Subject: Reception robot with a chest screen

Hello,

We supply restaurants, hotels and clinics from a catalogue, and our customers keep asking for a reception robot with a screen on its chest: a friendly figure with a head and arms that drives up to a visitor, turns its face to them, talks and shows a menu. It carries nothing but the screen. We expect to sell 150 a year.

The screen is our standard touch computer: 21.5 inch, 528 x 322 x 45 mm, 5 kg, 12 V, 22 W, VESA 100 on its back. Its whole picture must lie between 800 and 1,350 mm above the floor, so that wheelchair users reach it, and a 15 N press anywhere on it must not rock the robot.

It may take 700 x 700 mm of floor, stand 1,700 mm high and weigh 45 kg, as two people lift it into a van. The face should turn 40 degrees to either side within a second, and nod 12 degrees each way.

It stands on duty for ten hours on a charge, and must be full again within ten hours from our 24 V battery chargers, which give 2 A. It drives at 0.5 m/s indoors, straight over door strips of 5 mm and onto ramps of 1:25. It must notice stairs going down. When someone presses stop, or the power fails, it halts within 0.25 m and stays put, even on that ramp. One person must still be able to push it away with a flat battery.

Cleaners wipe it daily. We want no screw heads on its front. Battery and fuses should be reached with one hand tool while it stands.

We can pay about 3,000 euros each, without the computer. The builder is a sheet-metal and plastics-forming shop. It cannot laminate glass fibre, and the budget allows one steel mould.

Regards

**Design reasoning**

The brief describes a tall, light thing that people poke in the chest. That settles the base before anything else. I estimate 35 kg and size the structure for 40 kg, or 392 N. My layout puts the centre of mass 486 mm up and 3 mm ahead of the mast's axis; both figures are estimates until one is weighed.

**Standing still under a finger**

Two driven wheels and free castors turn the robot on the spot with only two motors. The question is how five wheels share an uneven floor. If all are rigid, a 5 mm strip under the front castors tilts the robot about its tail. With contacts 157 mm ahead of the mast, 44 behind and 274 behind, the drive wheels then hang 5 x 230/431 = 2.7 mm in the air. Springing both drives would cure that, but it means two moving motor mounts. I spring the tail castor instead: its carrier slides 12 mm on two posts. The strip uses 5 x 230/201 = 5.7 mm of that, and the foot of a 1:25 ramp uses 230/25 = 9.2 mm.

The tail springs must be soft, or they unload the drive wheels. Two coil springs of 1.5 mm wire give 29 N at rest and 72 N at the stop.

A press on the screen tips the robot back about the drive wheels. With these under the mast, and the tail castor turned its worst way, the holding moment is 343 x 0.003 + 29 x 0.23 = 7.7 N m, and 6 N at the top of the picture rocks it. With the axle 44 mm behind the mast it is 343 x 0.047 + 29 x 0.186 = 21.5 N m. At 1.20 m that is 18 N, even at the lighter mass. But this counts on the tail castor, which is drawn at the lower end of its slide. Over a slight hollow it hangs clear, and 343 x 0.047/1.20 = 13 N rocks the robot. It must be set 2 mm lower, which leaves 10 mm of travel for the ramp's 9.2.

The front castors carry about 125 N. To roll a 50 mm wheel up 5 mm takes 0.75 of its load, so 94 N, or 4.1 N m at each 175 mm drive wheel. The bought gearmotors give 8 N m rated at 60 rpm, which is 0.55 m/s. The tyres need a grip of 0.4 for this.

Each motor has a spring-applied brake of 0.2 N m, which is 10 N m behind the 50:1 gearbox. The ramp asks 392/25 x 0.0875/2 = 0.7 N m a wheel. In a hard stop the load shifts forward, so a tyre grip of 0.65 limits the braking to about 1.5 m/s². The robot stops in 0.55 x 0.1 + 0.55²/3 = 0.16 m. The stop button cuts relay and brake coils but leaves the computer on. The 12 V converter cuts off with a tenth of the charge left, and a release button at the back uses that remainder to lift the brakes.

While the robot stands with its neck's motors off, the computer draws 22 W and the rest about 6 W. A 24 V, 14 Ah pack would give 336 x 0.9/28 = 10.8 hours, but the 12 V converter loses about a tenth, which leaves 9.7. It takes about 17 Ah, and a larger bay. It lies low in the rear lobe and slides out backward.

**One mast, and a skin that carries nothing**

Load-bearing shells would save a frame, but formed shells vary, and the back must come off for service. So one 40 x 40 x 2 steel tube stands on a 5 mm laser-cut base plate and carries screen, arms and neck. A shove of 80 N at 1.23 m bends its foot with about 95 N m; over a section modulus of about 3.5 cm³ that is 27 MPa. Horizontal plates welded to the mast hold the ribs for the skin. Tabs in the tube's wall set their heights, which spares a large welding jig. The screen hangs on two folded brackets that pass through a window in the chest, hidden behind it.

For the skin, laminate is ruled out and moulds for shells this size are beyond the budget. Vacuum-formed ABS needs only cheap tools and suits 150 a year. It asks for shapes that leave the tool, so torso and legs split into front and back at their widest plane. The skirt has three lobes that tuck under at the hem and would lock it onto its tool. I form it with blunt lobes, rout them open, and form the caps separately along each lobe. The one steel mould goes to the rim between them: the same ABS piece three times in each robot, 450 a year.

Head and arms are closed, hollow bodies. Formed halves would leave seams where people look, so these are rotomoulded in PA6; that works without pressure, so cast aluminium moulds do. Small sculpted pieces such as hands, neck sleeve and knee band are sintered in PA12, with no tools. Front shells are bonded to the ribs and backs are screwed on from the sides, which keeps screw heads off the front.

The arms are fixed. Moving ones would cost motors and strike the screen, and there is nothing to hand over. The hands lie behind it. One upper arm and one forearm serve both sides.

**Turning the face**

The neck turns on a hollow aluminium shaft in two 6805 bearings, 36 mm apart. A 50 N knock on the head, 200 mm above the upper one, loads that with about 330 N; its static rating is over 2 kN. I take 2 kg at a radius of 0.1 m for the head. Reaching 60 degrees/s in 0.2 s then needs about 0.1 N m. A NEMA 17 stepper through 18:90 teeth is rated 0.7 N m at the neck. Nodding 15 degrees asks 2 x 9.81 x 0.088 x sin 15° = 0.45 N m, against 1 N m rated from a standard servo. Hard stops lie 5 degrees beyond both ranges. The servo's lead runs through the shaft, so it twists and does not wrap.

**Leads, assembly and access**

The controller hangs on the mast inside the leg shells, where every socket faces the removable back. The trunk climbs beside the mast through grommets. Hatch, service cap and battery part at plugs.

Assembly runs upward: castors, mast, drives and electrics on the base plate; then the skirt, lowered over the mast; ribs, neck, front shells, screen and arms; last the back, sleeve, head and battery. Three screws free the service cap. Behind it are the fuses, the battery's plug and a gate with two thumb screws.

**Against the brief**

- Floor space and height: met, about 590 x 560 mm and 1,545 mm; with the longer base and the sensing edge, about 630 x 690 mm.
- Mass: met on the estimate of 35 kg, and still at 40.
- Touch computer: met, VESA 100. Picture height: met, 938 to 1,202 mm.
- 15 N press: about 18 N by calculation with the tail castor on the floor, but missed over a hollow, at 13 N, until that castor is set lower.
- Face: met, 45 degrees each way, with 40 reached in about 0.9 s; nod 15 degrees.
- Ten hours: missed, 9.7 by calculation even while it only stands. With 17 Ah it would be 11.8, which leaves about 56 Wh for driving and turning the head; a working day is to be tested. Charging: met, 14 Ah at 2 A is 7 hours, under 8 with the taper; 17 Ah would take 8.5, and under 10 with it.
- Speed: met on a flat floor away from people, 0.55 m/s; not met near people, where it is held to 0.08 m/s, nor over strips, which it must take slowly. Strips and ramps: the travel suffices; grip is to be tested.
- Halt: by calculation 0.16 m on the level and about 0.2 m down the ramp, to be tested. Holding on the ramp: met.
- Pushing with a flat battery: the brakes lift, though only with the pack in place; the force to turn the gearboxes is to be tested.
- Stairs: eight distance sensors watch the floor; to be tested.
- Daily wiping: gloss paint; its resistance to the cleaners is to be tested.
- No screws in front: met. Battery and fuses: met, one hex key.
- Price: not costed; parts, work and moulds must be priced before release. Formed shells, shared arm pieces, a single steel mould and bought drives serve it.

The main weakness is a shove. Forward at shoulder height, 343 x 0.154/1.23 = 43 N starts to tip it, an eighth of its weight. Six feet under the plate's edge catch a small lean, not a hard push. The floor limit would allow a wider skirt; I chose the narrower one to pass between tables. That has to give way: front castors, front feet, plate and skirt must reach 90 mm farther forward, 690 mm deep in all with 20 mm of sensing edge at both ends, which raises the push to about 343 x 0.244/1.23 = 68 N. The front lobes must move whole, so that one rim still fits all three. Sideways the drive wheels also stand 154 mm out, so 43 N still starts a lean there; whether the side feet then hold it is to be tested. Pushes across the corners are still to be worked out, and a wheelchair user's reach over the longer skirt is to be tested. A harder press on the screen leans it back about 3 degrees. Strips must be taken slowly and nearly square, and a 1:12 ramp is beyond it. The brief asks for 0.5 m/s over strips and near people too; may it slow down for both? There is no bumper. A pressure-sensitive edge round the skirt must open the stop button's circuit when it touches a foot or a child. Near people the controller slows the robot to 0.08 m/s, by the distance sensors, so that it halts in 0.08 x 0.1 + 0.08²/3 = 0.01 m, within the edge's 20 mm. When it turns on the spot, the moved front lobes swing about 0.43 m from the middle of the axle, so the wheels, 0.154 m out, may then run at only 0.08 x 0.154/0.43 = 0.03 m/s. That slowing and the force until the wheels stand are to be tested. To reach the wheels, the screen and the whole front must come off.

**Too short in front to meet visitors**

The model that follows still has the short base, the 14 Ah pack, the tail castor without droop and no sensing edge. All four hold up its release, and so do the pricing and the buyer's answer about slowing down for strips and people. Still to be worked out are how the skirt runs from the moved lobes up to the round knee, where the plate's castors, feet and leads then lie, and how the edge parts at the service cap and keeps out of the floor sensors' view.

design.py (build123d, millimetres) builds the pieces and their assembly, and ends with product, the parts list, where each made piece names the folder of its shop programs. Part 1 of 4:

FILE: design.py
"""Reception robot with a chest screen: a differential base with brakes, a steel mast, formed shells and a two-axis neck."""

import math
from bisect import bisect
from functools import cache
from itertools import accumulate

from build123d import *


# z, radius at the lobes, radius at the flanks, tuck under the lobes' tips
SKIRT_ROWS = ((12, 324, 227, 24), (55, 321, 224, 6), (100, 317, 220, 0), (150, 293, 208, 0), (200, 251, 187, 0),
              (250, 205, 163, 0), (300, 164, 144, 0), (350, 137, 131, 0), (395, 122, 122, 0), (435, 116, 116, 0))
# z, half width, depth in front, depth behind, fullness (2 is an ellipse)
BODY_ROWS = ((405, 120, 120, 120, 2), (470, 120, 119, 120, 2), (540, 124, 117, 120, 2), (610, 137, 120, 124, 2.1),
             (680, 158, 125, 130, 2.2), (745, 165, 125, 131, 2.2), (810, 155, 117, 121, 2.2), (876, 131, 103, 104, 2.2),
             (940, 120, 96, 95, 2.2), (1020, 126, 100, 96, 2.3), (1100, 139, 110, 100, 2.4), (1165, 151, 112, 100, 2.5),
             (1215, 163, 104, 94, 2.6), (1250, 164, 92, 85, 2.6), (1276, 152, 77, 73, 2.5), (1289, 123, 61, 59, 2.3),
             (1296, 75, 44, 43, 2.1), (1299, 28, 24, 24, 2))
# x, reach up, down, forward and back from the ears' axis, fullness of the jaw
HEAD_ROWS = ((0, 105, 109, 106, 104, 2.6), (50, 98, 98, 100, 98, 2.4), (96, 80, 77, 83, 81, 2.1), (138, 55, 55, 55, 55, 2))
# middle x, z, half width, half depth, turn at the shoulder
UPPER_ARM_ROWS = ((146, 1219, 60, 57, 0), (175, 1212, 54, 55, 20), (196, 1189, 45, 51, 50), (207, 1148, 38, 45, 78), (213, 1090, 36, 40, 88), (214, 1050, 35, 38, 90))
# middle y, z from the upper arm's end, half width, half depth, turn at the elbow
FOREARM_ROWS = ((0, 10, 35, 38, 0), (0, -25, 35, 38, 10), (-16, -65, 34, 37, 50), (-58, -80, 33, 34, 88), (-110, -72, 28, 28, 104), (-169, -56, 22, 21, 106))
WALL, PRINT_WALL = 3, 2.5
SEAM, BOND, PAINT_T = 0.3, 0.1, 0.08  # half the gap between two shells; glue line; primer, colour and clear coat
BED, LAP, LAP_T = 0.2, 10, 2  # glue under ribs and strips, onto which the shells spring; a strip's reach to each side of its seam, and its thickness
HEM_Z, SKIRT_TOP, LEG_Z = 28, 422, 431
LOBES = (0, 120, 240)  # the first one points to the rear
LOBE_AT, LOBE_LEAN = 232, 6.5  # the caps tuck under and can't leave the skirt's tool, so they part from it here
LOBE = Plane((0, LOBE_AT, HEM_Z), x_dir=(-1, 0, 0), z_dir=Vector(0, 1, 0).rotate(Axis.X, -LOBE_LEAN))
RIM_BEAD, RIM_FLANGE, RIM_LIP, RIM_PROUD, RIM_DEEP = 5, 18, 2.5, 0.8, 6.3
RIM_TIP = 2  # the flange ends in a square land
FOOT_TURNS, FOOT_Z, FOOT_SOLE, FOOT_SCREWS = (13, 47, 133, 167), 52, (35, 32, 5), ((-28, -10), (-28, 10))  # behind the front lobes
PANEL_Z, PANEL_PITCH, TAIL_SENSOR_Z = 95, 34, 69  # switch, gauge and charging socket, and the sensor under them
PANEL_HOLES, PANEL_LAND = (23, 20, 12.2, 18), 1.8  # the snap-in wings of switch and gauge take a panel of 0.8 to 2.5
BAND_SIDE_Z, BAND_FRONT_Z = 415, 406
BAND_SCREWS = [(x, y) for x in (-36, 36) for y in (-94, 94)]
HIP_SIDE, HIP_FRONT, HIP_BACK = (161, 787), (45, 105), (22, 250)  # joint of torso and legs: x and z at the sides; slope and tip radius
ARMHOLE_X, NECK_HOLE = 150, 84
WINDOW_Z, WINDOW = 1066, (68, 128, 12)  # behind the screen
HATCH_Z, HATCH, HATCH_SCREWS, FRAME_DEEP, FRAME_LIP = 1075, (150, 230, 25), (118, 198), 8, 1.5
STOP_Z, SPEAKER_Z, SPEAKER_X, SPEAKER_PITCH, SPEAKER_Y = 1135, 1045, 29, 42, 78
GRILLE_HOLE, GRILLE_PITCH = 5.2, 6.8
RELEASE_X, RELEASE_Z, RELEASE_HOLE, RELEASE_LONG = 46, 1105, 16, 20  # the button that frees the wheels
RIB_Z = {"Shin": 535, "Hip": 655, "Waist": 900, "Chest": 1142}
RIB_Y, RIB_SCREW_X, RIB_DEEP, RIB_HIGH = 36, 87, 12, 16
SIDE_SCREW_Y = {"Shin": 22, "Hip": 22, "Waist": 22, "Chest": 48}  # at the chest the driver passes behind the arm
STRIP_Z = (440, 804, 805, 1020)  # ends of the strips behind the side seams
SENSOR_X, PRESENCE_Z, SONAR_Z, SENSOR_HOLE = 28, 493, 455, 18
MIC_Z, MIC_HOLE, CAMERA_Z, CAMERA_HOLE = 1250, 8, 1306, 10
NECK_R, NECK_FOOT_R, NECK_FOOT_Z, NECK_TOP = 45.5, 56, 1288, 1362
COLLAR_R, COLLAR_Z = 54, 1322
SNAP_T, SNAP_ARC, SNAP_BARB, SNAP_Z, SNAP_ROOT_Z = 2.5, 22, 1, 1294, 1311
HEAD_Z, HEAD_HALF, EDGE_R, CHIN_HOLE = 1438, 129, 6, 113
EAR_D, EAR_H, EAR_PIN, EAR_SCREW_PITCH = 112, 5, 8, 24
EYE_X, EYE_Z, EYE_D, EYE_SUNK = 52, 1420, 23, 6
MOUTH_Z, MOUTH, MOUTH_SUNK, LENS_T = 1362, (32, 13), 1.6, 2
LID_Z, LID_HALF, LID_R, LID_T = 1463, 94, 68, 2
CROWN_HOLE, LID_SCREWS = (140, 130, 50), ((-30, 88), (30, 88))
ARM_X, ARM_Z, ARM_SWING, ARM_JOINT, DOWEL = ARMHOLE_X + 1, 1219, 7, (214, 0, 1060), (20, 1.5, 30)
WRIST_Y, WRIST_Z = -162, -58

# ---- Base
# It stands on four rigid wheels: two castors in front, and the drive wheels behind its centre of mass, which carry over half of the weight.
# The third castor, in the tail, is softly sprung on greased posts, so that neither a 6 mm sill nor the foot of a 1:20 ramp lifts the drive wheels; its stop ends a backward lean at 3 degrees.
# Six feet under the plate's edge clear such a sill, and meet the floor when the robot is pushed off its wheels.
BASE_Z, BASE_T, BASE_LOBE_AT, BASE_LOBE_R = 30, 5, 158, 138
BASE_TOP = BASE_Z + BASE_T
BASE_CORNER_R, BASE_CHAMFER, BASE_THREADS, THREAD_CHAMFER = 3, 0.5, (3, 4, 5, 8), 0.3
WHEEL_D, WHEEL_W, AXLE_Y = 175, 36, 44
AXLE_Z = WHEEL_D / 2
GEARHEAD_X, GEARHEAD, GEARHEAD_PCD, GEARHEAD_PILOT, SHAFT_D, KEY = 126, 80, 94, 34, 12, 4
MOTOR_LONG, BRAKE_D, BRAKE_LONG = 104, 44, 16
HUB_X, HUB_D, HUB_LONG, HUB_FLANGE_D, HUB_FLANGE, HUB_PCD, WHEEL_WEB = GEARHEAD_X + 6, 28, 27, 62, (11, 19), 46, 6
TRACK = 2 * (HUB_X + HUB_FLANGE[1]) + WHEEL_WEB
WHEEL_SLOT = (42, 146, 8)
CARRIER_T, CARRIER_TOP, CARRIER_LONG, CARRIER_FOOT = 3, 42, 124, 44
CARRIER_SCREWS = [(GEARHEAD_X - 25 + x, y) for x, y in ((-11, -53), (-11, 53), (11, -53), (11, 53))]
CASTORS = ((150, -179, 10), (-150, -179, -10), (0, 252, 0))  # x, y, turn of the bay
CASTOR_H, CASTOR_D, CASTOR_TRAIL, CASTOR_STEM, CASTOR_SWING = 70, 50, 22, 10, 100
BRIDGE_T, BRIDGE_HALF, BRIDGE_FOOT, BRIDGE_W, BRIDGE_SCREWS = 4, 52, 78, 44, (140, 22)
TAIL_Y, TAIL_HALF, TAIL_W = CASTORS[2][1], 92, 36
POST_D, POST_X, BUSH_D, BUMP, BUFFER_T, POST_WASHER = 10, 70, 12, 12, 2, (6.4, 18, 3)
POSTS = [(POST_X, TAIL_Y), (-POST_X, TAIL_Y)]
TAIL_Z, SPRING_Z = BASE_TOP + BUFFER_T + 1, CASTOR_H + BRIDGE_T + 1
SPRING_D, SPRING_WIRE, SPRING_COILS, SPRING_FREE, SPRING_FITTED = 17.5, 1.5, 6, 36, 28  # together 29 N at rest and 72 N at the stop
POST_TOP = SPRING_Z + SPRING_FITTED
POST_LONG = POST_TOP - BASE_TOP
SLEEVE_D, SLEEVE_BORE, SLEEVE_LONG = 13.5, 10.2, SPRING_FITTED - BUMP
TIP_FEET = [(side * x, y) for x, y in ((251, -8), (128, 206), (55, -180)) for side in (1, -1)]
TIP_FOOT, TIP_STUD, TIP_CLEAR, TIP_CLEAR_REAR, TIP_EAR = (40, 13), (8, 40), 7, 11, 12  # the rear pair clears the floor through the tail's travel
TIP_FEET_AT = [Pos(x, y, (TIP_CLEAR_REAR if y > AXLE_Y else TIP_CLEAR) + TIP_FOOT[1]) for x, y in TIP_FEET]
# The battery lies in a plastic liner between a tray and a hood, so high that it slides out over the tail castor. A gate clamps it between two foam pads.
BATTERY, BATTERY_PLAY, LINER_T, LINER_LONG, LINER_MOUTH, LINER_LIP, LINER_FLARE, LINER_LEAN = (116, 145, 68), 3, 2, 137, 62, 7, 30, 2
LINER_HIGH, CUSHION, CUSHION_SQUEEZED = BATTERY[2] + 2 * LINER_T, (60, 10), 7.5  # foam presses the upper liner down on a pack that is up to 1 over or under
TRAY_Y, TRAY_Z, TRAY_T, TRAY_HALF, TRAY_LONG, TRAY_SCREWS, TRAY_HOLE_Z = 154, 84, 1.5, 85, 88, (194, 64), 64
TRAY_TOP, PILLAR = TRAY_Z + TRAY_T, 40  # pillars carry the gate and the harness's ties
HOOD_HALF, HOOD_HIGH, HOOD_SCREWS = (BATTERY[0] + BATTERY_PLAY + 1) / 2 + LINER_T, LINER_HIGH + CUSHION_SQUEEZED, (146, 62)
HOOD_BACK = TRAY_Y + TRAY_LONG / 2 + 2 * TRAY_T
PAD, PAD_T, PAD_SQUEEZED, FRONT_PAD_Z = (80, 24), 10, 7, 138  # about 95 N
GATE_T, GATE_X, GATE_Y, GATE_Z = 3, 73, HOOD_BACK + PILLAR, 122
BATTERY_Y, BATTERY_Z = GATE_Y - PAD_SQUEEZED - BATTERY[1] / 2, TRAY_TOP + LINER_T
HOOD_FRONT = GATE_Y - BATTERY[1] - 2 * PAD_SQUEEZED
# Cliff sensors look out under the hem to the sides and the rear, from 5 degrees above level to 55 below: x, y, turn from straight ahead
CLIFF_SENSORS = ((222, -84, 90), (-222, -84, -90), (-50, 124, -105), (-50, 170, -150), (50, 170, 150), (50, 124, 105))
CLIFF_NOSE, CLIFF_SCREWS = (16, 16, 14), ((-17, 0), (17, 0))

# ---- Mast
MAST, MAST_WALL, MAST_R, MAST_TOP = 40, 2, 4, 1186
MAST_PLAY = 1  # tube to EN 10219-2 is 0.5 over at most; every plate bears on its rear face
TAB, TAB_X, TAB_HOLE = (3.4, 3), 10, 4.2  # two tabs in the tube's rear wall set each plate's height
MAST_FOOT, MAST_SCREWS = (80, 124, 8), (54, 96)
MAST_HEAD, SHOULDER_SCREWS = (124, 86, 6), (100, 66)
GUSSET, GUSSET_TAB, PLATE_T, KNEE_R = (38, 110, 4), (12, 28, 6), 2, 111
KNEE_Z = SKIRT_TOP + 1 - PLATE_T
RIB_DROP = 17  # from a rib's middle to the underside of its plate
PLATE_LEVELS = [KNEE_Z, *(z - RIB_DROP for z in RIB_Z.values())]
TRUNK_X, RISER_Y, GROMMET, LEAD_HOLE, LEAD_Z = 45, 62, 25, 16, 1162
TIE_Z, BUNDLE_R = (185, 290, 580, 790), 8
RIVET_HEAD, CLINCH_HOLE = 1.5, {3: 4.2, 4: 5.4}
SCREEN, PICTURE, SCREEN_LEAN, VESA = (528, 322, 45), (476, 268), 9, 100
SCREEN_AT = Pos(0, -190, 1070) * Rot(90 - SCREEN_LEAN, 0, 0)
BRACKET_T, BRACKET_X, BRACKET_Y, BRACKET_Z = 3, MAST / 2 + RIVET_HEAD, 8, (1035, 1095)
HANGER_DROP, HANGER_W = 146, 16  # the forward cliff sensor looks down on the path from behind the screen's lower edge

# ---- Neck
SHOULDER_Z, SHOULDER_T, SHOULDER_HALF, SHOULDER_W = MAST_TOP, 8, 143, 84
ARM_BRACKET_T, ARM_BRACKET_SCREWS = 3, ((98, 30), (122, 30))  # driven from above, behind the front shell's edge
ARM_SCREW_Y, ARM_PAD_T = 30, ARM_X - SHOULDER_HALF
ARM_SPACER = (12, 2, ARM_PAD_T - RIVET_HEAD)
YAW_Z = SHOULDER_Z + SHOULDER_T
BEARING, BEARING_PRESS, BEARING_PLAY = (25, 37, 7), 0.012, 0.022  # 6805, on m5 and in H7: two tight rings would close its clearance
HOUSING_D, HOUSING_H, HOUSING_FLANGE, HOUSING_PCD, HOUSING_BORE, LOWER_SEAT = 54, 48, (78, 6), 66, 34, 12
RETAINER_Z, RETAINER_T, RETAINER_PCD = YAW_Z + HOUSING_H, 3, 45.5
RETAINER_PIN, RETAINER_PINS = (3, 8), ((0, -RETAINER_PCD / 2), (0, RETAINER_PCD / 2))  # with the stepper's pilot they set the gears' centre distance
PIN_HOLE, STEPPER_SEAT = 3.05, 22.05
MODULE, GEAR_TEETH, PINION_TEETH, GEAR_W, BACKLASH = 1, 90, 18, 8, 0.1
STEPPER_X, STEPPER_PITCH = MODULE * (GEAR_TEETH + PINION_TEETH) / 2, 31
SPINDLE_LOW, SPINDLE_FLANGE, SPINDLE_FLANGE_D, SPINDLE_COLLAR, SPINDLE_PILOT, SPINDLE_BORE = -47, (8, 16), 42, 28, 20, 12
CIRCLIP_Z, CIRCLIP_T, CIRCLIP_GROOVE = LOWER_SEAT - BEARING[2] - HOUSING_H, 1.2, 23.9
GEAR_Z = RETAINER_Z + SPINDLE_FLANGE[1]
PINION_HUB, PINION_W, PINION_BORE, GRUB_Z = (15, 8), 10, 5, 4.5
YOKE_SCREWS, YOKE_T, YOKE_W, SERVO_X, PIVOT_X = (14, 29), 3, 40, 17, 27
YOKE_Z = GEAR_Z + GEAR_W
YAW_RANGE, PITCH_RANGE, OVERRUN, YAW_STOP_R, PITCH_STOP_R, HOME_SCREWS = 45, 15, 5, 36, 26, (-50, -59)
STOP_PIN, PIN_PRESS, STOP_HEAD = 8, 0.02, 7
PITCH_Z, SHELF_Z = 1350, 1400
SERVO_MID, SERVO_HOLES, HORN_PCD, HORN_FACE = 10.1, (49.5, 10), 14, 16.5
CHEEKS, CHEEK_W = (-PIVOT_X - 1.5, SERVO_X + HORN_FACE), 28  # the head bracket's inner faces
HEAD_SCREWS, STAY_T = (24, 14), 4

# ---- Electrics
# The controller hangs on the mast behind the legs, so that every lead is plugged in with the back off.
BOARD, BOARD_HOLES, BOARD_HOLE, STANDOFF = (140, 132, 1.6), (100, RIB_Z["Hip"] - RIB_Z["Shin"]), 3.7, 10
BOARD_AT = Plane((0, RIB_Y + STANDOFF, RIB_Z["Shin"] + BOARD_HOLES[1] / 2), x_dir=(-1, 0, 0), z_dir=(0, 1, 0)).location
# socket: x, y on the board, pins
SOCKETS = {"12 V": (-50, 40, 2), "stop": (-38, 40, 2), "host": (-25, 40, 3), "charge": (-12, 40, 2), "home": (1, 40, 4), "7.4 V": (14, 40, 2), "servo": (27, 40, 3),
           "stepper": (46, 40, 6), "left drive": (-58, 14, 5), "right drive": (58, -4, 5), "receiver": (58, -24, 3), "relay": (-58, 26, 3),
           "left sonar": (-40, -39, 4), "left presence": (-16, -39, 3), "right presence": (16, -39, 3), "right sonar": (40, -39, 4),
           "left brake": (-60, -8, 2), "right brake": (-60, -22, 2), "cliff": (-26, -57, 4), "battery": (26, -57, 2), "release": (6, -57, 3)}
# unit on the base plate: width, length, height, places
UNITS = {"Wheel driver": (54, 72, 24, ((82, -78), (-82, -78))), "Converter 12 V": (42, 54, 22, ((142, -84),)), "Converter 7.4 V": (42, 54, 18, ((-142, -84),)),
         "Drive relay": (28, 30, 28, ((24, -108),)), "Distribution block": (22, 60, 18, ((-22, -112),)), "Remote receiver": (26, 36, 12, ((-192, -70),))}
UNIT_EAR, UNIT_BASE = 5, 2
UNIT_SCREWS = [(x, y + side * (long / 2 + UNIT_EAR)) for _, long, _, places in UNITS.values() for x, y in places for side in (-1, 1)]
# Fuse holders and plugs are snapped into the hood's ears, and face the service cap. No plug fits another's socket.
FUSE_X, FUSE_Z, FUSE_HOLE, FUSE_LONG = 93, (121, 100), 16, 20
PLUG_X, PLUG_Z, PLUG_PLAY = 82, 141, 0.4
BATTERY_PLUG, CAP_PLUG, HARNESS_PLUG, LEAD_PLUG = (15, 14, 36), (24, 11, 36), (19, 11, 32), (10, 4, 24)
# The harness runs along both sides of the battery, over the motors, and across the base before the mast, in ties with a screw eye.
TIE_R, TIE_W, TIE_T, TIE_HEAD, TIE_HOLE, TIE_EYE = 7, 3.6, 1.2, (6.4, 8.8, 4.6), 4.4, 1.8
TIE_REACH, TIE_HIGH = TIE_R + TIE_HEAD[2] + TIE_HOLE, TIE_R + (TIE_T + TIE_HEAD[0]) / 2
RUN_X, RUN_Y, RUN_Z = HOOD_SCREWS[0] / 2 + TIE_REACH, TRAY_Y - HOOD_SCREWS[1] / 2, TRAY_TOP + TRAY_T + PILLAR + TIE_HIGH  # the ties on the hood's feet
DROP_X, DROP_Y, CROSS_X, CROSS_Y, CROSS_Z = 64, -44, (115, 44, -115), -96, BASE_TOP + PILLAR + TIE_HIGH  # those on the base plate
AMPLIFIER = (18, 50, 14)

UP = (Align.CENTER, Align.CENTER, Align.MIN)
DOWN = (Align.CENTER, Align.CENTER, Align.MAX)


# ---- The skin's surfaces: each form gives the point at a share of its length and a turn round it

def sind(angle):
    return math.sin(math.radians(angle))


def cosd(angle):
    return math.cos(math.radians(angle))


@cache
def batten(rows):
    """A fair curve (natural cubic spline) through the rows: gives the row at any share of its length."""
    steps = [math.dist(a[:3], b[:3]) for a, b in zip(rows, rows[1:])]
    run = [0, *accumulate(steps)]
    bows = [[0] * len(rows[0]) for _ in rows]
    for _ in range(30):
        for k in range(1, len(rows) - 1):
            g, h = steps[k - 1], steps[k]
            bows[k] = [(6 * ((c - b) / h - (b - a) / g) - g * p - h * q) / (2 * (g + h)) for a, b, c, p, q in zip(*rows[k - 1:k + 2], bows[k - 1], bows[k + 1])]

    def row(share):
        k = min(max(bisect(run, share * run[-1]) - 1, 0), len(steps) - 1)
        t = (share * run[-1] - run[k]) / steps[k]
        return [(1 - t) * a + t * b - t * (1 - t) * steps[k] ** 2 * ((2 - t) * p + (1 + t) * q) / 6 for a, b, p, q in zip(rows[k], rows[k + 1], bows[k], bows[k + 1])]
    return row


def oval(turn, fullness):
    r = (abs(cosd(turn)) ** fullness + abs(sind(turn)) ** fullness) ** (-1 / fullness)
    return r * cosd(turn), r * sind(turn)


def skirt_form(share, turn):
    z, lobe, flank, tuck = batten(SKIRT_ROWS)(share)
    swell = (1 - cosd(3 * turn)) / 2
    r = flank + (lobe - flank) * swell - tuck * swell ** 7
    return Vector(r * cosd(turn + 30), r * sind(turn + 30), z)


def body_form(share, turn):
    z, half, front, back, fullness = batten(BODY_ROWS)(share)
    u, v = oval(turn + 45, fullness)
    return Vector(half * u, v * (back if v > 0 else front), z)


def leg_form(share, turn):
    return body_form(0.42 * share, turn)


def torso_form(share, turn):
    return body_form(0.22 + 0.78 * share, turn)


def head_form(share, turn):
    x, up, down, front, back, jaw = batten((*((-r[0], *r[1:]) for r in HEAD_ROWS[:0:-1]), *HEAD_ROWS))(share)
    u, v = oval(turn, 2 if sind(turn) > 0 else jaw)
    return Vector(x, u * (back if u > 0 else front), HEAD_Z + v * (up if v > 0 else down))


def upper_arm_form(share, turn):
    x, z, wide, deep, shoulder = batten(UPPER_ARM_ROWS)(share)
    u, v = oval(turn + 135, 2.2)
    return Vector(x, 0, z) + Vector(0, deep * v, -wide * u).rotate(Axis.Y, shoulder)


def forearm_form(share, turn):
    y, z, wide, deep, elbow = batten(FOREARM_ROWS)(share)
    u, v = oval(turn + 135, 2.2)
    return Vector(0, y, z) + Vector(-wide * u, deep * v).rotate(Axis.X, -elbow)


# sections of each loft, and points in a section
SECTIONS = {skirt_form: (13, 36), leg_form: (11, 24), torso_form: (40, 24), head_form: (9, 20), upper_arm_form: (12, 16), forearm_form: (14, 16)}


@cache
def skin(form, inset=0):
    """The solid lofted through a form's sections; with an inset, the room that lies so far under its surface."""
    count, around = SECTIONS[form]
    sections = []
    for i in range(count):
        s, points = i / (count - 1), []
        for t in (360 * j / around for j in range(around)):
            out = (form(s, t + 0.1) - form(s, t - 0.1)).cross(form(s + 0.001, t) - form(s - 0.001, t)).normalized()
            points.append(form(s, t) - out * inset)
        if i in (0, count - 1):  # the ends stay flat
            way = (form(s, 120) - form(s, 0)).cross(form(s, 240) - form(s, 0)).normalized()
            level = sum(p.dot(way) for p in points) / around
            points = [p + way * (level - p.dot(way)) for p in points]
        sections.append(Wire([Edge.make_spline(points, periodic=True, parameters=list(range(around + 1)))]))
    return Solid.make_loft(sections)


@cache
def spot(form, start, way):
    """The place, z outward, where a ray from inside leaves the skin."""
    hits = skin(form).faces().sort_by(SortBy.AREA)[-1].find_intersection_points(Axis(start, way))
    point, normal = max(hits, key=lambda hit: hit[0].dot(Vector(way)))
    return Plane(point, x_dir=Vector(0, 0, 1).cross(normal), z_dir=normal).location


def slab(x=(-400, 400), y=(-400, 400), z=(0, 1600)):
    return Solid.make_box(abs(x[1] - x[0]), abs(y[1] - y[0]), abs(z[1] - z[0]), Plane((min(x), min(y), min(z))))


def grid(across, along):
    return [(x * across / 2, y * along / 2) for x in (-1, 1) for y in (-1, 1)]


def bolt_circle(diameter):
    return grid(diameter * sind(45), diameter * sind(45))


def side_screws(*ribs):
    return [spot(rib_form(rib), (0, SIDE_SCREW_Y[rib], RIB_Z[rib]), (side, 0, 0)) for rib in ribs for side in (1, -1)]


def rib_form(rib):
    return leg_form if RIB_Z[rib] < HIP_SIDE[1] else torso_form


def sensor_places(z):
    return [spot(leg_form, (x, 0, z), (0, -1, 0)) for x in (SENSOR_X, -SENSOR_X)]


def mic_place():
    return spot(torso_form, (0, 0, MIC_Z), (0, -1, 0))


def hatch_screws():
    return [spot(torso_form, (x, 0, HATCH_Z + z), (0, 1, 0)) for x, z in grid(*HATCH_SCREWS)]


def cap_screws():
    start = tuple(LOBE.from_local_coords((0, 25, 11)))
    return [spot(skirt_form, start, way) for way in ((1, 0, 0), tuple(LOBE.y_dir), (-1, 0, 0))]


def skirt_screws():
    return [spot(skirt_form, (0, 0, FOOT_Z), (cosd(turn), sind(turn), 0)) for turn in FOOT_TURNS]


def foot_places():
    """On the base plate under each of the skirt's screws, x outward."""
    return [Plane((p.origin.X, p.origin.Y, BASE_TOP), x_dir=(p.z_dir.X, p.z_dir.Y, 0)).location for p in map(Plane, skirt_screws())]


def eye_places():
    return [spot(head_form, (x, 0, EYE_Z), (0, -1, 0)) for x in (EYE_X, -EYE_X)]


def mouth_place():
    return spot(head_form, (0, 0, MOUTH_Z), (0, -1, 0))


def lid_screws():
    return [spot(head_form, (x, y, HEAD_Z), (0, 0, 1)) for x, y in LID_SCREWS]


def panel_places():
    return [spot(skirt_form, (x, 0, z), (0, 1, 0)) for x, z in ((-PANEL_PITCH, PANEL_Z), (0, PANEL_Z), (PANEL_PITCH, PANEL_Z), (0, TAIL_SENSOR_Z))]


def release_place():
    return spot(torso_form, (RELEASE_X, 0, RELEASE_Z), (0, 1, 0))


def rearward(x, y, z):
    return Pos(x, y, z) * Rot(-90, 0, 0)


def sideways(side, x, y, z):
    return Pos(side * x, y, z) * Rot(0, side * 90, 0)


CAMERA_AT = Pos(0, -52, CAMERA_Z) * Rot(90, 0, 0)
STOP_AT = rearward(0, 102, STOP_Z)
SPEAKERS_AT = [rearward(x, SPEAKER_Y, SPEAKER_Z) for x in (SPEAKER_X, -SPEAKER_X)]
BAYS_AT = [Pos(x, y) * Rot(0, 0, turn) for x, y, turn in CASTORS]
BRIDGES_AT = BAYS_AT[:2]
CLIFF_AT = [Pos(x, y) * Rot(0, 0, turn) for x, y, turn in CLIFF_SENSORS]
GATE_PILLARS_AT = [rearward(x, HOOD_BACK, GATE_Z) for x in (GATE_X, -GATE_X)]
FUSES_AT = dict(zip(("main", "charge", "supply", "standby"), (rearward(x, HOOD_BACK, z) for x in (-FUSE_X, FUSE_X) for z in FUSE_Z)))
PLUGS_AT = {BATTERY_PLUG: rearward(-PLUG_X, HOOD_BACK, PLUG_Z), CAP_PLUG: rearward(PLUG_X, HOOD_BACK, PLUG_Z)}
BUNDLES_AT = [*(Pos(side * x, y, z) * Rot(0, 0, turn) for x, y, z in ((RUN_X, RUN_Y, RUN_Z), (DROP_X, DROP_Y, CROSS_Z)) for side, turn in ((1, 0), (-1, 180))),
              *(Pos(x, CROSS_Y, CROSS_Z) * Rot(0, 0, -90) for x in CROSS_X)]
TIE_SCREWS_AT = [bundle * Pos(-TIE_REACH, 0, -TIE_HIGH) for bundle in BUNDLES_AT]
CARRIERS_AT = [Pos(0, AXLE_Y) * Rot(0, 0, turn) for turn in (0, 180)]
EARS_AT = [sideways(side, HEAD_HALF, 0, HEAD_Z) for side in (1, -1)]
EAR_SCREWS_AT = [ear * Pos(x, 0) for ear in EARS_AT for x in (-EAR_SCREW_PITCH / 2, EAR_SCREW_PITCH / 2)]
ARMS_AT = [Pos(0, 0, ARM_Z) * Rot(ARM_SWING, 0, turn) * Pos(0, 0, -ARM_Z) for turn in (0, 180)]
ARM_NUTS_AT = [sideways(-1, -ARM_X, y, ARM_Z) for y in (-ARM_SCREW_Y, ARM_SCREW_Y)]
WRIST = Pos(0, WRIST_Y, WRIST_Z) * Rot(90 - SCREEN_LEAN - ARM_SWING, 0, 0)


# ---- Sketches that several pieces share

def fold(thickness, *corners):
    """The section of bent sheet about its middle line, with inside radii of one thickness."""
    beside = lambda edge, t, side: tuple(round(v, 8) for v in edge @ t + (edge % t).rotate(Axis.Z, 90) * side * thickness)
    with BuildSketch(mode=Mode.PRIVATE) as section:
        with BuildLine():
            FilletPolyline(*corners, radius=1.5 * thickness)
        middle = Wire(section.consolidate_edges().edges()).order_edges()
        section.pending_edges.clear()
        with BuildLine():
            for side in (-0.5, 0.5):
                for edge in middle:
                    points = [beside(edge, t, side) for t in (0, 0.5, 1)]
                    ThreePointArc(points) if edge.geom_type == GeomType.CIRCLE else Line(points[::2])
            for edge, t in ((middle[0], 0), (middle[-1], 1)):
                Line([beside(edge, t, side) for side in (-0.5, 0.5)])
        make_face()
    return section.sketch


def turned(*outline):
    """A piece revolved about z from its (radius, z) outline."""
    with BuildPart() as piece:
        with BuildSketch(Plane.XZ):
            Polygon(*outline, align=None)
        revolve(axis=Axis.Z)
    return piece.part


def ring(bore, outside, high):
    return turned((bore / 2, 0), (outside / 2, 0), (outside / 2, high), (bore / 2, high))


def involute_teeth(teeth):
    """A 20 degree spur gear's outline, with a tooth on +x."""
    pitch = MODULE * teeth / 2
    base, root, tip = pitch * cosd(20), pitch - 1.25 * MODULE, pitch + MODULE
    unrolled = lambda r: math.degrees(math.tan(a := math.acos(min(base / r, 1))) - a)
    half = lambda r: 90 / teeth - math.degrees(BACKLASH / 2 / pitch) + unrolled(pitch) - unrolled(r)
    at = lambda r, k, side: Vector(r, 0).rotate(Axis.Z, 360 * k / teeth + side * half(r))
    with BuildSketch(mode=Mode.PRIVATE) as outline:
        edges = []
        for k in range(teeth):
            for side in (-1, 1):
                edges.append(Edge.make_three_point_arc(*(at(r, k, side) for r in (max(base, root), pitch, tip))))
                if base > root:
                    edges.append(Edge.make_line(at(root, k, side), at(base, k, side)))
            edges += [Edge.make_line(at(tip, k, -1), at(tip, k, 1)), Edge.make_line(at(root, k, 1), at(root, k + 1, -1))]
        add(Face(Wire(edges)))
    return outline.sketch


def hip_line(side):
    """All that lies above the joint of torso and legs, seen along y: a V with a round tip."""
    (slope, radius), (x, z) = HIP_BACK if side > 0 else HIP_FRONT, HIP_SIDE
    rise = sind(slope) / cosd(slope)
    with BuildSketch(mode=Mode.PRIVATE) as above:
        Polygon((0, z - x * rise), (x + 30, z + 30 * rise), (x + 30, 1400), (-x - 30, 1400), (-x - 30, z + 30 * rise), align=None)
        fillet(above.vertices().sort_by(Axis.Y)[0], radius)
    return above.sketch


# ---- Base

def base_outline():
    """The base plate's edges that a hand can meet under the hem: its rim, the wheels' slots and the cliff sensors' windows."""
    with BuildSketch(mode=Mode.PRIVATE) as outline:
        RegularPolygon(BASE_LOBE_AT, 3, rotation=90)
        offset(amount=BASE_LOBE_R)
        smooth = outline.vertices()
        with Locations(*TIP_FEET):
            Circle(TIP_EAR)
        for place in BAYS_AT:  # the castors swing in open bays
            with Locations(place * Pos(0, math.copysign(40, place.position.Y))):
                SlotCenterToCenter(80, CASTOR_SWING, rotation=90, mode=Mode.SUBTRACT)
        fillet(outline.vertices() - smooth, BASE_CORNER_R)
        with Locations((TRACK / 2, AXLE_Y), (-TRACK / 2, AXLE_Y)):
            RectangleRounded(*WHEEL_SLOT, mode=Mode.SUBTRACT)
        with Locations(*CLIFF_AT):
            RectangleRounded(CLIFF_NOSE[0] + 2, CLIFF_NOSE[1] + 2, 2.5, mode=Mode.SUBTRACT)
    return outline.sketch


def base_blank():
    outline = base_outline()
    with BuildPart() as plate:
        with BuildSketch():
            add(outline)
            with Locations(*TIP_FEET):
                Circle(TIP_STUD[0] / 2, mode=Mode.SUBTRACT)
            with Locations(*POSTS):
                Circle(6.6 / 2, mode=Mode.SUBTRACT)
            with Locations(*grid(*MAST_SCREWS)):
                Circle(9 / 2, mode=Mode.SUBTRACT)
            with Locations(*CARRIERS_AT), Locations(*CARRIER_SCREWS):
                Circle(5 / 2, mode=Mode.SUBTRACT)
            with Locations(*[Pos(0, 0, -BASE_TOP) * foot for foot in foot_places()]), Locations(*FOOT_SCREWS):
                Circle(4 / 2, mode=Mode.SUBTRACT)
            with Locations(*BRIDGES_AT), Locations(*grid(*BRIDGE_SCREWS)):
                Circle(4 / 2, mode=Mode.SUBTRACT)
            with Locations((0, TRAY_Y)), Locations(*grid(*TRAY_SCREWS)):
                Circle(4 / 2, mode=Mode.SUBTRACT)
            with Locations(*[(tie.position.X, tie.position.Y) for tie in TIE_SCREWS_AT[2:]]):
                Circle(4 / 2, mode=Mode.SUBTRACT)
            with Locations(*UNIT_SCREWS):
                Circle(3 / 2, mode=Mode.SUBTRACT)
            with Locations(*CLIFF_AT), Locations(*CLIFF_SCREWS):
                Circle(3 / 2, mode=Mode.SUBTRACT)
        extrude(amount=BASE_T)
    return plate.part


def make_base_plate():
    blank = base_blank()
    with BuildPart() as plate:
        add(blank)
        contours = [wire for face in plate.faces().filter_by(Plane.XY) for wire in face.wires() if len(wire.edges()) > 1]
        chamfer([edge for wire in contours for edge in wire.edges()], BASE_CHAMFER)
        underside = plate.faces().sort_by(Axis.Z)[0]
        chamfer([edge for edge in underside.edges() if edge.is_closed and round(2 * edge.radius, 1) in BASE_THREADS], THREAD_CHAMFER)
    return plate.part


def hat(thickness, half, high, foot):
    """A hat section that stands on z = 0, half wide and high inside."""
    t = thickness / 2
    return fold(thickness, (-foot, t), (-half - t, t), (-half - t, high + t), (half + t, high + t), (half + t, t), (foot, t))


def make_castor_bridge():
    with BuildPart() as bridge:
        extrude(Plane.XZ * hat(BRIDGE_T, BRIDGE_HALF, CASTOR_H - BASE_TOP, BRIDGE_FOOT), BRIDGE_W / 2, both=True)
        Hole((CASTOR_STEM + 0.5) / 2)
        with Locations(*grid(*BRIDGE_SCREWS)):
            Hole(5.2 / 2)
    return bridge.part


def make_castor_carrier():
    """The tail castor's bridge: its top and its two inturned feet slide on the posts."""
    x, top, foot = TAIL_HALF - BRIDGE_T / 2, BRIDGE_T / 2, TAIL_Z - CASTOR_H + BRIDGE_T / 2
    tip = POST_X - BUSH_D
    with BuildPart() as carrier:
        extrude(Plane.XZ * fold(BRIDGE_T, (-tip, foot), (-x, foot), (-x, top), (x, top), (x, foot), (tip, foot)), TAIL_W / 2, both=True)
        Hole((CASTOR_STEM + 0.5) / 2)
        with Locations((POST_X, 0), (-POST_X, 0)):
            Hole(BUSH_D / 2)
    return carrier.part


def make_battery_tray():
    with BuildPart() as tray:
        extrude(Plane.XZ * hat(TRAY_T, TRAY_HALF, TRAY_Z - BASE_TOP, TRAY_SCREWS[0] / 2 + 7), TRAY_LONG / 2, both=True)
        with Locations(*grid(*TRAY_SCREWS)):
            Hole(5.2 / 2)
        with Locations(*grid(*HOOD_SCREWS)):
            Hole(CLINCH_HOLE[4] / 2)
        with Locations(sideways(1, 0, 0, TRAY_HOLE_Z - BASE_TOP)):
            Hole(LEAD_HOLE / 2)
    return tray.part


def make_battery_hood():
    """A hat over the liner. Its tongue takes the front pad, and its ears the gate's pillars, the fuses and the plugs"""
    t, back = TRAY_T / 2, HOOD_BACK - TRAY_T / 2
    wall, top = HOOD_HALF + t, TRAY_TOP + HOOD_HIGH + t
    with BuildPart() as hood:
        extrude(Pos(0, TRAY_Y, TRAY_TOP) * (Plane.XZ * hat(TRAY_T, HOOD_HALF, HOOD_HIGH, HOOD_SCREWS[0] / 2 + 8)), TRAY_LONG / 2, both=True)
        extrude(Plane.YZ * fold(TRAY_T, (TRAY_Y, top), (HOOD_FRONT - t, top), (HOOD_FRONT - t, FRONT_PAD_Z - PAD[1] / 2 - 2)), HOOD_HALF - 6, both=True)
        for side in (1, -1):
            ear = fold(TRAY_T, (side * wall, TRAY_Y), (side * wall, back), (side * (FUSE_X + 12), back))
            extrude(Pos(0, 0, TRAY_TOP + 2 * TRAY_T) * ear, PLUG_Z + 10 - TRAY_TOP, dir=(0, 0, 1))
        corners = hood.edges().filter_by(Axis.Y).group_by(Axis.X)
        fillet(corners[0] + corners[-1], 6)
        with BuildSketch(Plane.XY.offset(top)), Locations((0, TRAY_Y + 8)):
            RectangleRounded(2 * HOOD_HALF - 36, TRAY_LONG - 44, 8)
        extrude(amount=TRAY_T, both=True, mode=Mode.SUBTRACT)
        with Locations((0, TRAY_Y, TRAY_TOP)), Locations(*grid(*HOOD_SCREWS)):
            Hole(5.2 / 2, 2 * TRAY_T)
        with Locations(*GATE_PILLARS_AT):
            Hole(CLINCH_HOLE[4] / 2, 2 * TRAY_T)
        with Locations(*FUSES_AT.values()):
            Hole(FUSE_HOLE / 2, 2 * TRAY_T)
        for (wide, high, _), place in PLUGS_AT.items():
            with Locations(place):
                Box(wide + PLUG_PLAY, high + PLUG_PLAY, 4 * TRAY_T, mode=Mode.SUBTRACT)
    return hood.part


def make_battery_liner():
    """Two of these channels keep the pack off all steel. Their lips lead it in, and their sides lean in to it and give"""
    t, long, high = LINER_T / 2, LINER_LONG, LINER_HIGH / 2 - 3
    x = (BATTERY[0] + BATTERY_PLAY) / 2 + t
    tip = (x - high * sind(LINER_LEAN), t + high * cosd(LINER_LEAN))
    with BuildSketch() as lip:  # about the middle of its bend
        Circle(2 * LINER_T)
        Circle(LINER_T, mode=Mode.SUBTRACT)
        Polygon((0, 0), Vector(-long, 0).rotate(Axis.Z, -LINER_FLARE), (-long, 0), align=None, mode=Mode.INTERSECT)
        with Locations(Rot(0, 0, -LINER_FLARE) * Pos(-1.5 * LINER_T, LINER_LIP / 2)):
            Rectangle(LINER_T, LINER_LIP)
    with BuildPart() as liner:
        extrude(Plane.XZ.offset(-LINER_MOUTH) * fold(LINER_T, (-tip[0], tip[1]), (-x, t), (x, t), tip), long, dir=(0, -1, 0))
        for wall in liner.faces().filter_by(GeomType.PLANE).sort_by(SortBy.AREA)[-6:]:
            out, middle = wall.normal_at(), wall.center()
            if out.dot(middle - (0, middle.Y, high)) > 0:
                section = Plane(middle + (0, long / 2, 0) + out * LINER_T, out, out.cross(Vector(0, 1, 0)))
                extrude(section * lip.sketch, wall.area / long / 2 - 2, both=True)
    return liner.part


def make_battery_gate():
    """Two thumb screws draw it onto its pillars"""
    with BuildPart() as gate:
        with BuildSketch():
            RectangleRounded(PAD[0] + 4, PAD[1] + 4, 5)
            SlotCenterToCenter(2 * GATE_X, 16)
            with GridLocations(2 * GATE_X, 0, 2, 1):
                Circle(5 / 2, mode=Mode.SUBTRACT)
        extrude(amount=GATE_T)
    return gate.part


def make_battery_pad():
    with BuildPart() as pad:
        with BuildSketch():
            RectangleRounded(*PAD, 3)
        extrude(amount=PAD_T)
    return pad.part


def make_liner_cushion():
    with BuildPart() as cushion:
        with BuildSketch():
            RectangleRounded(*CUSHION, 3)
        extrude(amount=PAD_T)
    return cushion.part


def make_motor_carrier():
    """An angle about the wheel's axis; its foot lies under the gearhead."""
    t = CARRIER_T / 2
    foot = AXLE_Z - BASE_TOP - t
    with BuildPart() as carrier:
        extrude(Plane.XZ * fold(CARRIER_T, (-CARRIER_TOP, t), (foot, t), (foot, -CARRIER_FOOT)), CARRIER_LONG / 2, both=True)
        fillet(carrier.edges().filter_by(Axis.Z).group_by(Axis.X)[0], 25)
        Hole((GEARHEAD_PILOT + 0.3) / 2)
        with Locations(*bolt_circle(GEARHEAD_PCD)):
            Hole(5.5 / 2)
        with Locations(*[sideways(1, 0, y, x - GEARHEAD_X) for x, y in CARRIER_SCREWS]):
            Hole(5.5 / 2)
    return carrier.part


def make_guide_post():
    with BuildPart() as post:
        Cylinder(POST_D / 2, POST_LONG, align=UP)
        chamfer(post.edges().filter_by(GeomType.CIRCLE), 0.5)
        with Locations(Pos(0, 0, POST_LONG), Rot(180, 0, 0)):
            Hole(6 / 2, 13)
            Hole(5 / 2, 17)
    return post.part


def make_castor_spring():
    """Drawn as the tube that its coils fill when fitted"""
    return ring(SPRING_D - 2 * SPRING_WIRE, SPRING_D, SPRING_FITTED)


def make_bump_sleeve():
    return ring(SLEEVE_BORE, SLEEVE_D, SLEEVE_LONG)


def make_droop_buffer():
    return ring(POST_D + 0.4, 22, BUFFER_T)


def make_wheel_hub():
    with BuildPart() as hub:
        Cylinder((HUB_D - 0.1) / 2, HUB_LONG, align=UP)
        with Locations((0, 0, HUB_FLANGE[0])):
            Cylinder(HUB_FLANGE_D / 2, HUB_FLANGE[1] - HUB_FLANGE[0], align=UP)
        Hole(SHAFT_D / 2)
        ends = hub.edges().filter_by(GeomType.CIRCLE).group_by(Axis.Z)
        chamfer(ends[0] + ends[-1], 0.5)
        with Locations((SHAFT_D / 2, 0)):  # keyway to DIN 6885
            Box(2 * 1.8, KEY, HUB_LONG, align=UP, mode=Mode.SUBTRACT)
        with Locations(*bolt_circle(HUB_PCD)):
            Hole(5 / 2)
    return hub.part


def make_controller_board():
    with BuildPart() as board:
        with BuildSketch():
            Rectangle(*BOARD[:2])
            with Locations(*grid(*BOARD_HOLES)):
                Circle(BOARD_HOLE / 2, mode=Mode.SUBTRACT)
        extrude(amount=BOARD[2])
    return board.part


# ---- Mast

def tab_places():
    return [rearward(x, MAST / 2, z + PLATE_T / 2) for z in PLATE_LEVELS for x in (TAB_X, -TAB_X)]


def make_mast():
    with BuildPart() as mast:
        with BuildSketch(Plane.XY.offset(BASE_TOP)):
            RectangleRounded(MAST, MAST, MAST_R)
            RectangleRounded(MAST - 2 * MAST_WALL, MAST - 2 * MAST_WALL, MAST_R - MAST_WALL, mode=Mode.SUBTRACT)
        extrude(amount=MAST_TOP - BASE_TOP)
        with Locations(*[sideways(1, 0, BRACKET_Y, z) for z in BRACKET_Z]):
            Hole(9 / 2, MAST)
        with Locations(rearward(0, MAST / 2, LEAD_Z)):
            Hole(LEAD_HOLE / 2, 2 * MAST_WALL)
        with Locations(*tab_places()):
            Hole(TAB_HOLE / 2, 2 * MAST_WALL)
    return mast.part


def end_plate(size, screws, thread):
    """The tube stands in it, flush with the face that lies on the welding table."""
    with BuildPart() as plate:
        with BuildSketch():
            RectangleRounded(*size[:2], 8)
            with Locations((0, -MAST_PLAY / 2)):
                RectangleRounded(MAST + MAST_PLAY, MAST + MAST_PLAY, MAST_R - MAST_PLAY, mode=Mode.SUBTRACT)
            with Locations(*grid(*screws)):
                Circle(thread / 2, mode=Mode.SUBTRACT)
        extrude(amount=size[2])
    return plate.part


def make_mast_foot():
    start, end, _ = GUSSET_TAB
    with BuildPart() as foot:
        add(end_plate(MAST_FOOT, MAST_SCREWS, 8))
        with BuildSketch(), GridLocations(0, MAST + start + end, 1, 2):
            SlotCenterToCenter(end - start - 6, MAST_FOOT[2], rotation=90)
        extrude(amount=MAST_FOOT[2], mode=Mode.SUBTRACT)
    return foot.part


def make_mast_head():
    return end_plate(MAST_HEAD, SHOULDER_SCREWS, 6)


def make_gusset():
    (wide, high, thick), (start, end, deep) = GUSSET, GUSSET_TAB
    with BuildPart() as gusset:
        with BuildSketch():
            Polygon((6, 0), (start, 0), (start, -deep), (end, -deep), (end, 0), (wide, 0), (wide, 8), (8, high), (0, high), (0, 6), align=None)
        extrude(amount=thick)
    return gusset.part


def mast_holes():
    """A plate slides on the mast from behind by this slot, until its tabs stand in the tube's wall. The trunk passes on both sides."""
    with BuildSketch(mode=Mode.PRIVATE) as holes:
        with Locations((0, MAST / 2)):
            RectangleRounded(MAST + MAST_PLAY, 2 * KNEE_R, MAST_R - MAST_PLAY, align=(Align.CENTER, Align.MAX))
            with GridLocations(2 * TAB_X, 0, 2, 1):
                RectangleRounded(TAB[0], 2 * TAB[1], 0.8, mode=Mode.SUBTRACT)
        with Locations((TRUNK_X, 0), (-TRUNK_X, 0)):
            Circle(GROMMET / 2)
    return holes.sketch


def make_knee_plate():
    with BuildPart() as plate:
        with BuildSketch():
            Circle(KNEE_R)
            Rectangle(140, 2 * KNEE_R + 2, mode=Mode.INTERSECT)
            add(mast_holes(), mode=Mode.SUBTRACT)
            with Locations((TRUNK_X, RISER_Y), (-TRUNK_X, RISER_Y)):
                Circle(GROMMET / 2, mode=Mode.SUBTRACT)
            with Locations(*BAND_SCREWS):
                Circle(CLINCH_HOLE[4] / 2, mode=Mode.SUBTRACT)
        extrude(amount=PLATE_T)
    return plate.part


def make_rib_plate():
    t = PLATE_T / 2
    with BuildPart() as plate:
        extrude(Plane.YZ * fold(PLATE_T, (-30, t), (RIB_Y + t, t), (RIB_Y + t, RIB_DROP + 9)), RIB_SCREW_X + 9, both=True)
        extrude(mast_holes(), PLATE_T, mode=Mode.SUBTRACT)
        for x, d in ((RIB_SCREW_X, 5.2), (BOARD_HOLES[0] / 2, CLINCH_HOLE[4]), (AMPLIFIER[1] / 2 + UNIT_EAR, CLINCH_HOLE[3])):
            with Locations(rearward(x, RIB_Y, RIB_DROP), rearward(-x, RIB_Y, RIB_DROP)):
                Hole(d / 2, 2 * PLATE_T)
    return plate.part


def make_left_screen_bracket():
    """It stands on the screen's back (VESA 100) at z = 0 and reaches along -z to the mast."""
    t, back = BRACKET_T / 2, Plane(SCREEN_AT * Pos(0, 0, -SCREEN[2]))
    screws = [back.to_local_coords(Vector(0, BRACKET_Y, z)) for z in BRACKET_Z]
    tail = [back.to_local_coords(Vector(0, MAST / 2, z)) for z in (BRACKET_Z[0] - 12, BRACKET_Z[1] + 12)]
    half = VESA / 2 + 9
    with BuildPart() as bracket:
        extrude(Plane.XZ * fold(BRACKET_T, (half, -t), (BRACKET_X + t, -t), (BRACKET_X + t, -200)), VESA, both=True)
        with BuildSketch(Plane.YZ) as side:
            Polygon((half, 1), (-half, 1), (-half, -14), (-36, -34), *[(p.Y, p.Z) for p in tail], (half, -14), align=None)
            fillet(side.vertices().sort_by(Axis.Y)[:3], 8)
        extrude(amount=VESA, mode=Mode.INTERSECT)
        with Locations(*grid(VESA, VESA)[2:]):
            Hole(5 / 2, 2 * BRACKET_T)
        with Locations(*[sideways(1, BRACKET_X, p.Y, p.Z) for p in screws]):
            Hole(7 / 2, 2 * BRACKET_T)
    return bracket.part


def mirrored(piece):
    with BuildPart() as other:
        mirror(piece, Plane.YZ)
    return other.part


def make_right_screen_bracket():
    return mirrored(make_left_screen_bracket())


def make_sensor_hanger():
    """It hangs on the screen's two lower screws"""
    x, w, fork = VESA / 2, HANGER_W / 2, VESA / 2 + HANGER_W
    half = ((0, 26 - HANGER_DROP), (x - w, -fork), (x - w, w - x), (x + w, w - x), (x + w, -fork - w), (23, 26 - HANGER_DROP), (23, -HANGER_DROP - 13))
    with BuildPart() as hanger:
        with BuildSketch() as outline:
            Polygon(*half[::-1], *[(-x, y) for x, y in half[1:]], align=None)
            fillet(outline.vertices(), 5)
            with Locations((x, -x), (-x, -x)):
                Circle(4.5 / 2, mode=Mode.SUBTRACT)
            with Locations((0, -HANGER_DROP)):
                RectangleRounded(CLIFF_NOSE[0] + 2, CLIFF_NOSE[1] + 2, 2.5, mode=Mode.SUBTRACT)
                with Locations(*CLIFF_SCREWS):
                    Circle(3 / 2, mode=Mode.SUBTRACT)
        extrude(amount=PLATE_T)
    return hanger.part

# ---- Shoulders and neck

def make_shoulder_plate():
    with BuildPart() as plate:
        with BuildSketch():
            RectangleRounded(2 * (SHOULDER_HALF - 9), SHOULDER_W, 8)
            Circle(42 / 2, mode=Mode.SUBTRACT)
            for places, d in ((grid(*SHOULDER_SCREWS), 6.6), (bolt_circle(HOUSING_PCD), 4), ([(side * x, y) for side in (1, -1) for x, y in ARM_BRACKET_SCREWS], 5)):
                with Locations(*places):
                    Circle(d / 2, mode=Mode.SUBTRACT)
        extrude(amount=SHOULDER_T)
    return plate.part


def make_left_arm_bracket():
    """The arm is screwed to it on the bench; then it is laid on the shoulder plate."""
    t, high = ARM_BRACKET_T / 2, ARM_Z + 18 - YAW_Z
    with BuildPart() as bracket:
        extrude(Plane.XZ * fold(ARM_BRACKET_T, (ARM_BRACKET_SCREWS[0][0] - 10, t), (SHOULDER_HALF - t, t), (SHOULDER_HALF - t, high)), SHOULDER_W / 2, both=True)
        with Locations(*ARM_BRACKET_SCREWS):
            Hole(5.5 / 2)
        with Locations((0, 0, -YAW_Z)), Locations(ARMS_AT[0]), Locations(*ARM_NUTS_AT):
            Hole(6.6 / 2, 2 * ARM_PAD_T)
    return bracket.part


def make_right_arm_bracket():
    return mirrored(make_left_arm_bracket())


def make_yaw_housing():
    seat, bore, upper = (BEARING[1] + BEARING_PLAY) / 2, HOUSING_BORE / 2, HOUSING_H - BEARING[2]
    with BuildPart() as housing:
        with BuildSketch(Plane.XZ):
            Polygon((seat + 0.5, 0), (HOUSING_FLANGE[0] / 2, 0), (HOUSING_FLANGE[0] / 2, HOUSING_FLANGE[1]), (HOUSING_D / 2, HOUSING_FLANGE[1]), (HOUSING_D / 2, HOUSING_H),
                    (seat + 0.5, HOUSING_H), (seat, HOUSING_H - 0.5), (seat, upper), (bore, upper), (bore, LOWER_SEAT), (seat, LOWER_SEAT), (seat, 0.5), align=None)
        revolve(axis=Axis.Z)
        with Locations(*bolt_circle(HOUSING_PCD)):
            Hole(4.5 / 2)
        with Locations((0, 0, HOUSING_H)), Locations(*bolt_circle(RETAINER_PCD)):
            Hole(3 / 2, 7)
            Hole(2.5 / 2, 9)
        with Locations((0, 0, HOUSING_H)), Locations(*RETAINER_PINS):
            Hole((RETAINER_PIN[0] - PIN_PRESS) / 2, 6)
            Hole(2.8 / 2, 7.2)
    return housing.part


def make_neck_shaft():
    bore, seat, flange, pilot = SPINDLE_BORE / 2, (BEARING[0] + BEARING_PRESS) / 2, SPINDLE_FLANGE_D / 2, SPINDLE_PILOT / 2 - 0.02
    (under, over), top = SPINDLE_FLANGE, SPINDLE_FLANGE[1] + GEAR_W - 1
    with BuildPart() as shaft:
        with BuildSketch(Plane.XZ):
            Polygon((bore, SPINDLE_LOW), (seat - 0.5, SPINDLE_LOW), (seat, SPINDLE_LOW + 0.5), (seat, 0), (SPINDLE_COLLAR / 2, 0), (SPINDLE_COLLAR / 2, under), (flange, under),
                    (flange, over), (pilot, over), (pilot, top - 0.5), (pilot - 0.5, top), (bore, top), align=None)
            with Locations((CIRCLIP_GROOVE / 2, CIRCLIP_Z)):  # groove to DIN 471
                Rectangle(2, CIRCLIP_T + 0.1, align=(Align.MIN, Align.MAX), mode=Mode.SUBTRACT)
        revolve(axis=Axis.Z)
        with Locations(*grid(*YOKE_SCREWS)):
            Hole(3 / 2)
    return shaft.part


def stop_slot(radius, middle, swing, pin):
    """An arc slot whose ends a pin meets after that swing to either side."""
    play = 0.4
    half = swing - math.degrees(play / radius)
    with BuildSketch(mode=Mode.PRIVATE) as slot:
        SlotArc(Edge.make_three_point_arc(*(Vector(radius, 0).rotate(Axis.Z, middle + a) for a in (-half, 0, half))), pin + 2 * play)
    return slot.sketch


def make_bearing_retainer():
    with BuildPart() as retainer:
        with BuildSketch():
            Circle(YAW_STOP_R + 10)
            with Locations((STEPPER_X - 10, 0)):
                RectangleRounded(66, 46, 5)
            with Locations((HOME_SCREWS[0], 0)):
                RectangleRounded(32, 16, 3)
            Circle(HOUSING_BORE / 2, mode=Mode.SUBTRACT)
            add(stop_slot(YAW_STOP_R, 180, YAW_RANGE + OVERRUN, STOP_PIN), mode=Mode.SUBTRACT)
            with Locations(*bolt_circle(RETAINER_PCD)):
                Circle(3.4 / 2, mode=Mode.SUBTRACT)
            with Locations(*RETAINER_PINS):
                Circle(PIN_HOLE / 2, mode=Mode.SUBTRACT)
            with Locations((STEPPER_X, 0)):  # NEMA 17
                Circle(STEPPER_SEAT / 2, mode=Mode.SUBTRACT)
                with Locations(*grid(STEPPER_PITCH, STEPPER_PITCH)):
                    Circle(3.4 / 2, mode=Mode.SUBTRACT)
            with Locations(*[(x, 0) for x in HOME_SCREWS]):
                Circle(3 / 2, mode=Mode.SUBTRACT)
        extrude(amount=RETAINER_T)
    return retainer.part


def make_yaw_gear():
    with BuildPart() as gear:
        extrude(involute_teeth(GEAR_TEETH), GEAR_W, dir=(0, 0, 1))
        Hole(SPINDLE_PILOT / 2)
        with Locations(*grid(*YOKE_SCREWS)):
            Hole(3.4 / 2)
        with Locations((-YAW_STOP_R, 0)):
            Hole((STOP_PIN - PIN_PRESS) / 2)
    return gear.part


def make_yaw_pinion():
    with BuildPart() as pinion:
        Cylinder(PINION_HUB[0] / 2, PINION_HUB[1], align=UP)
        extrude(Plane.XY.offset(PINION_HUB[1]) * involute_teeth(PINION_TEETH), PINION_W, dir=(0, 0, 1))
        Hole(PINION_BORE / 2)
        with Locations(sideways(1, 0, 0, GRUB_Z)):
            Cylinder(3 / 2, PINION_HUB[0], align=UP, mode=Mode.SUBTRACT)
    return pinion.part


def yoke_cheek(side, outside, over, corner):
    """Half of the neck's yoke: an angle on the yaw gear, its outer face so far from the axis."""
    t, high = YOKE_T / 2, PITCH_Z - YOKE_Z + over
    with BuildPart() as cheek:
        extrude(Plane.XZ * fold(YOKE_T, (side * 0.5, t), (side * (outside - t), t), (side * (outside - t), high)), YOKE_W / 2, both=True)
        fillet(cheek.edges().filter_by(Axis.X).group_by(Axis.Z)[-1], corner)
        Hole(SPINDLE_BORE / 2)
        with Locations(*grid(*YOKE_SCREWS)):
            Hole(3.4 / 2)
    return cheek.part


def make_servo_cheek():
    with BuildPart() as cheek:
        add(yoke_cheek(1, SERVO_X, 42, 10))
        with BuildSketch(Plane.YZ), Locations((0, PITCH_Z - YOKE_Z + SERVO_MID)):  # a standard servo's window, lead notch and ear screws
            Rectangle(20.5, 41)
            with Locations((0, -41 / 2)):
                Circle(5 / 2)
            with Locations(*grid(*SERVO_HOLES[::-1])):
                Circle(3 / 2)
        extrude(amount=SERVO_X, mode=Mode.SUBTRACT)
    return cheek.part
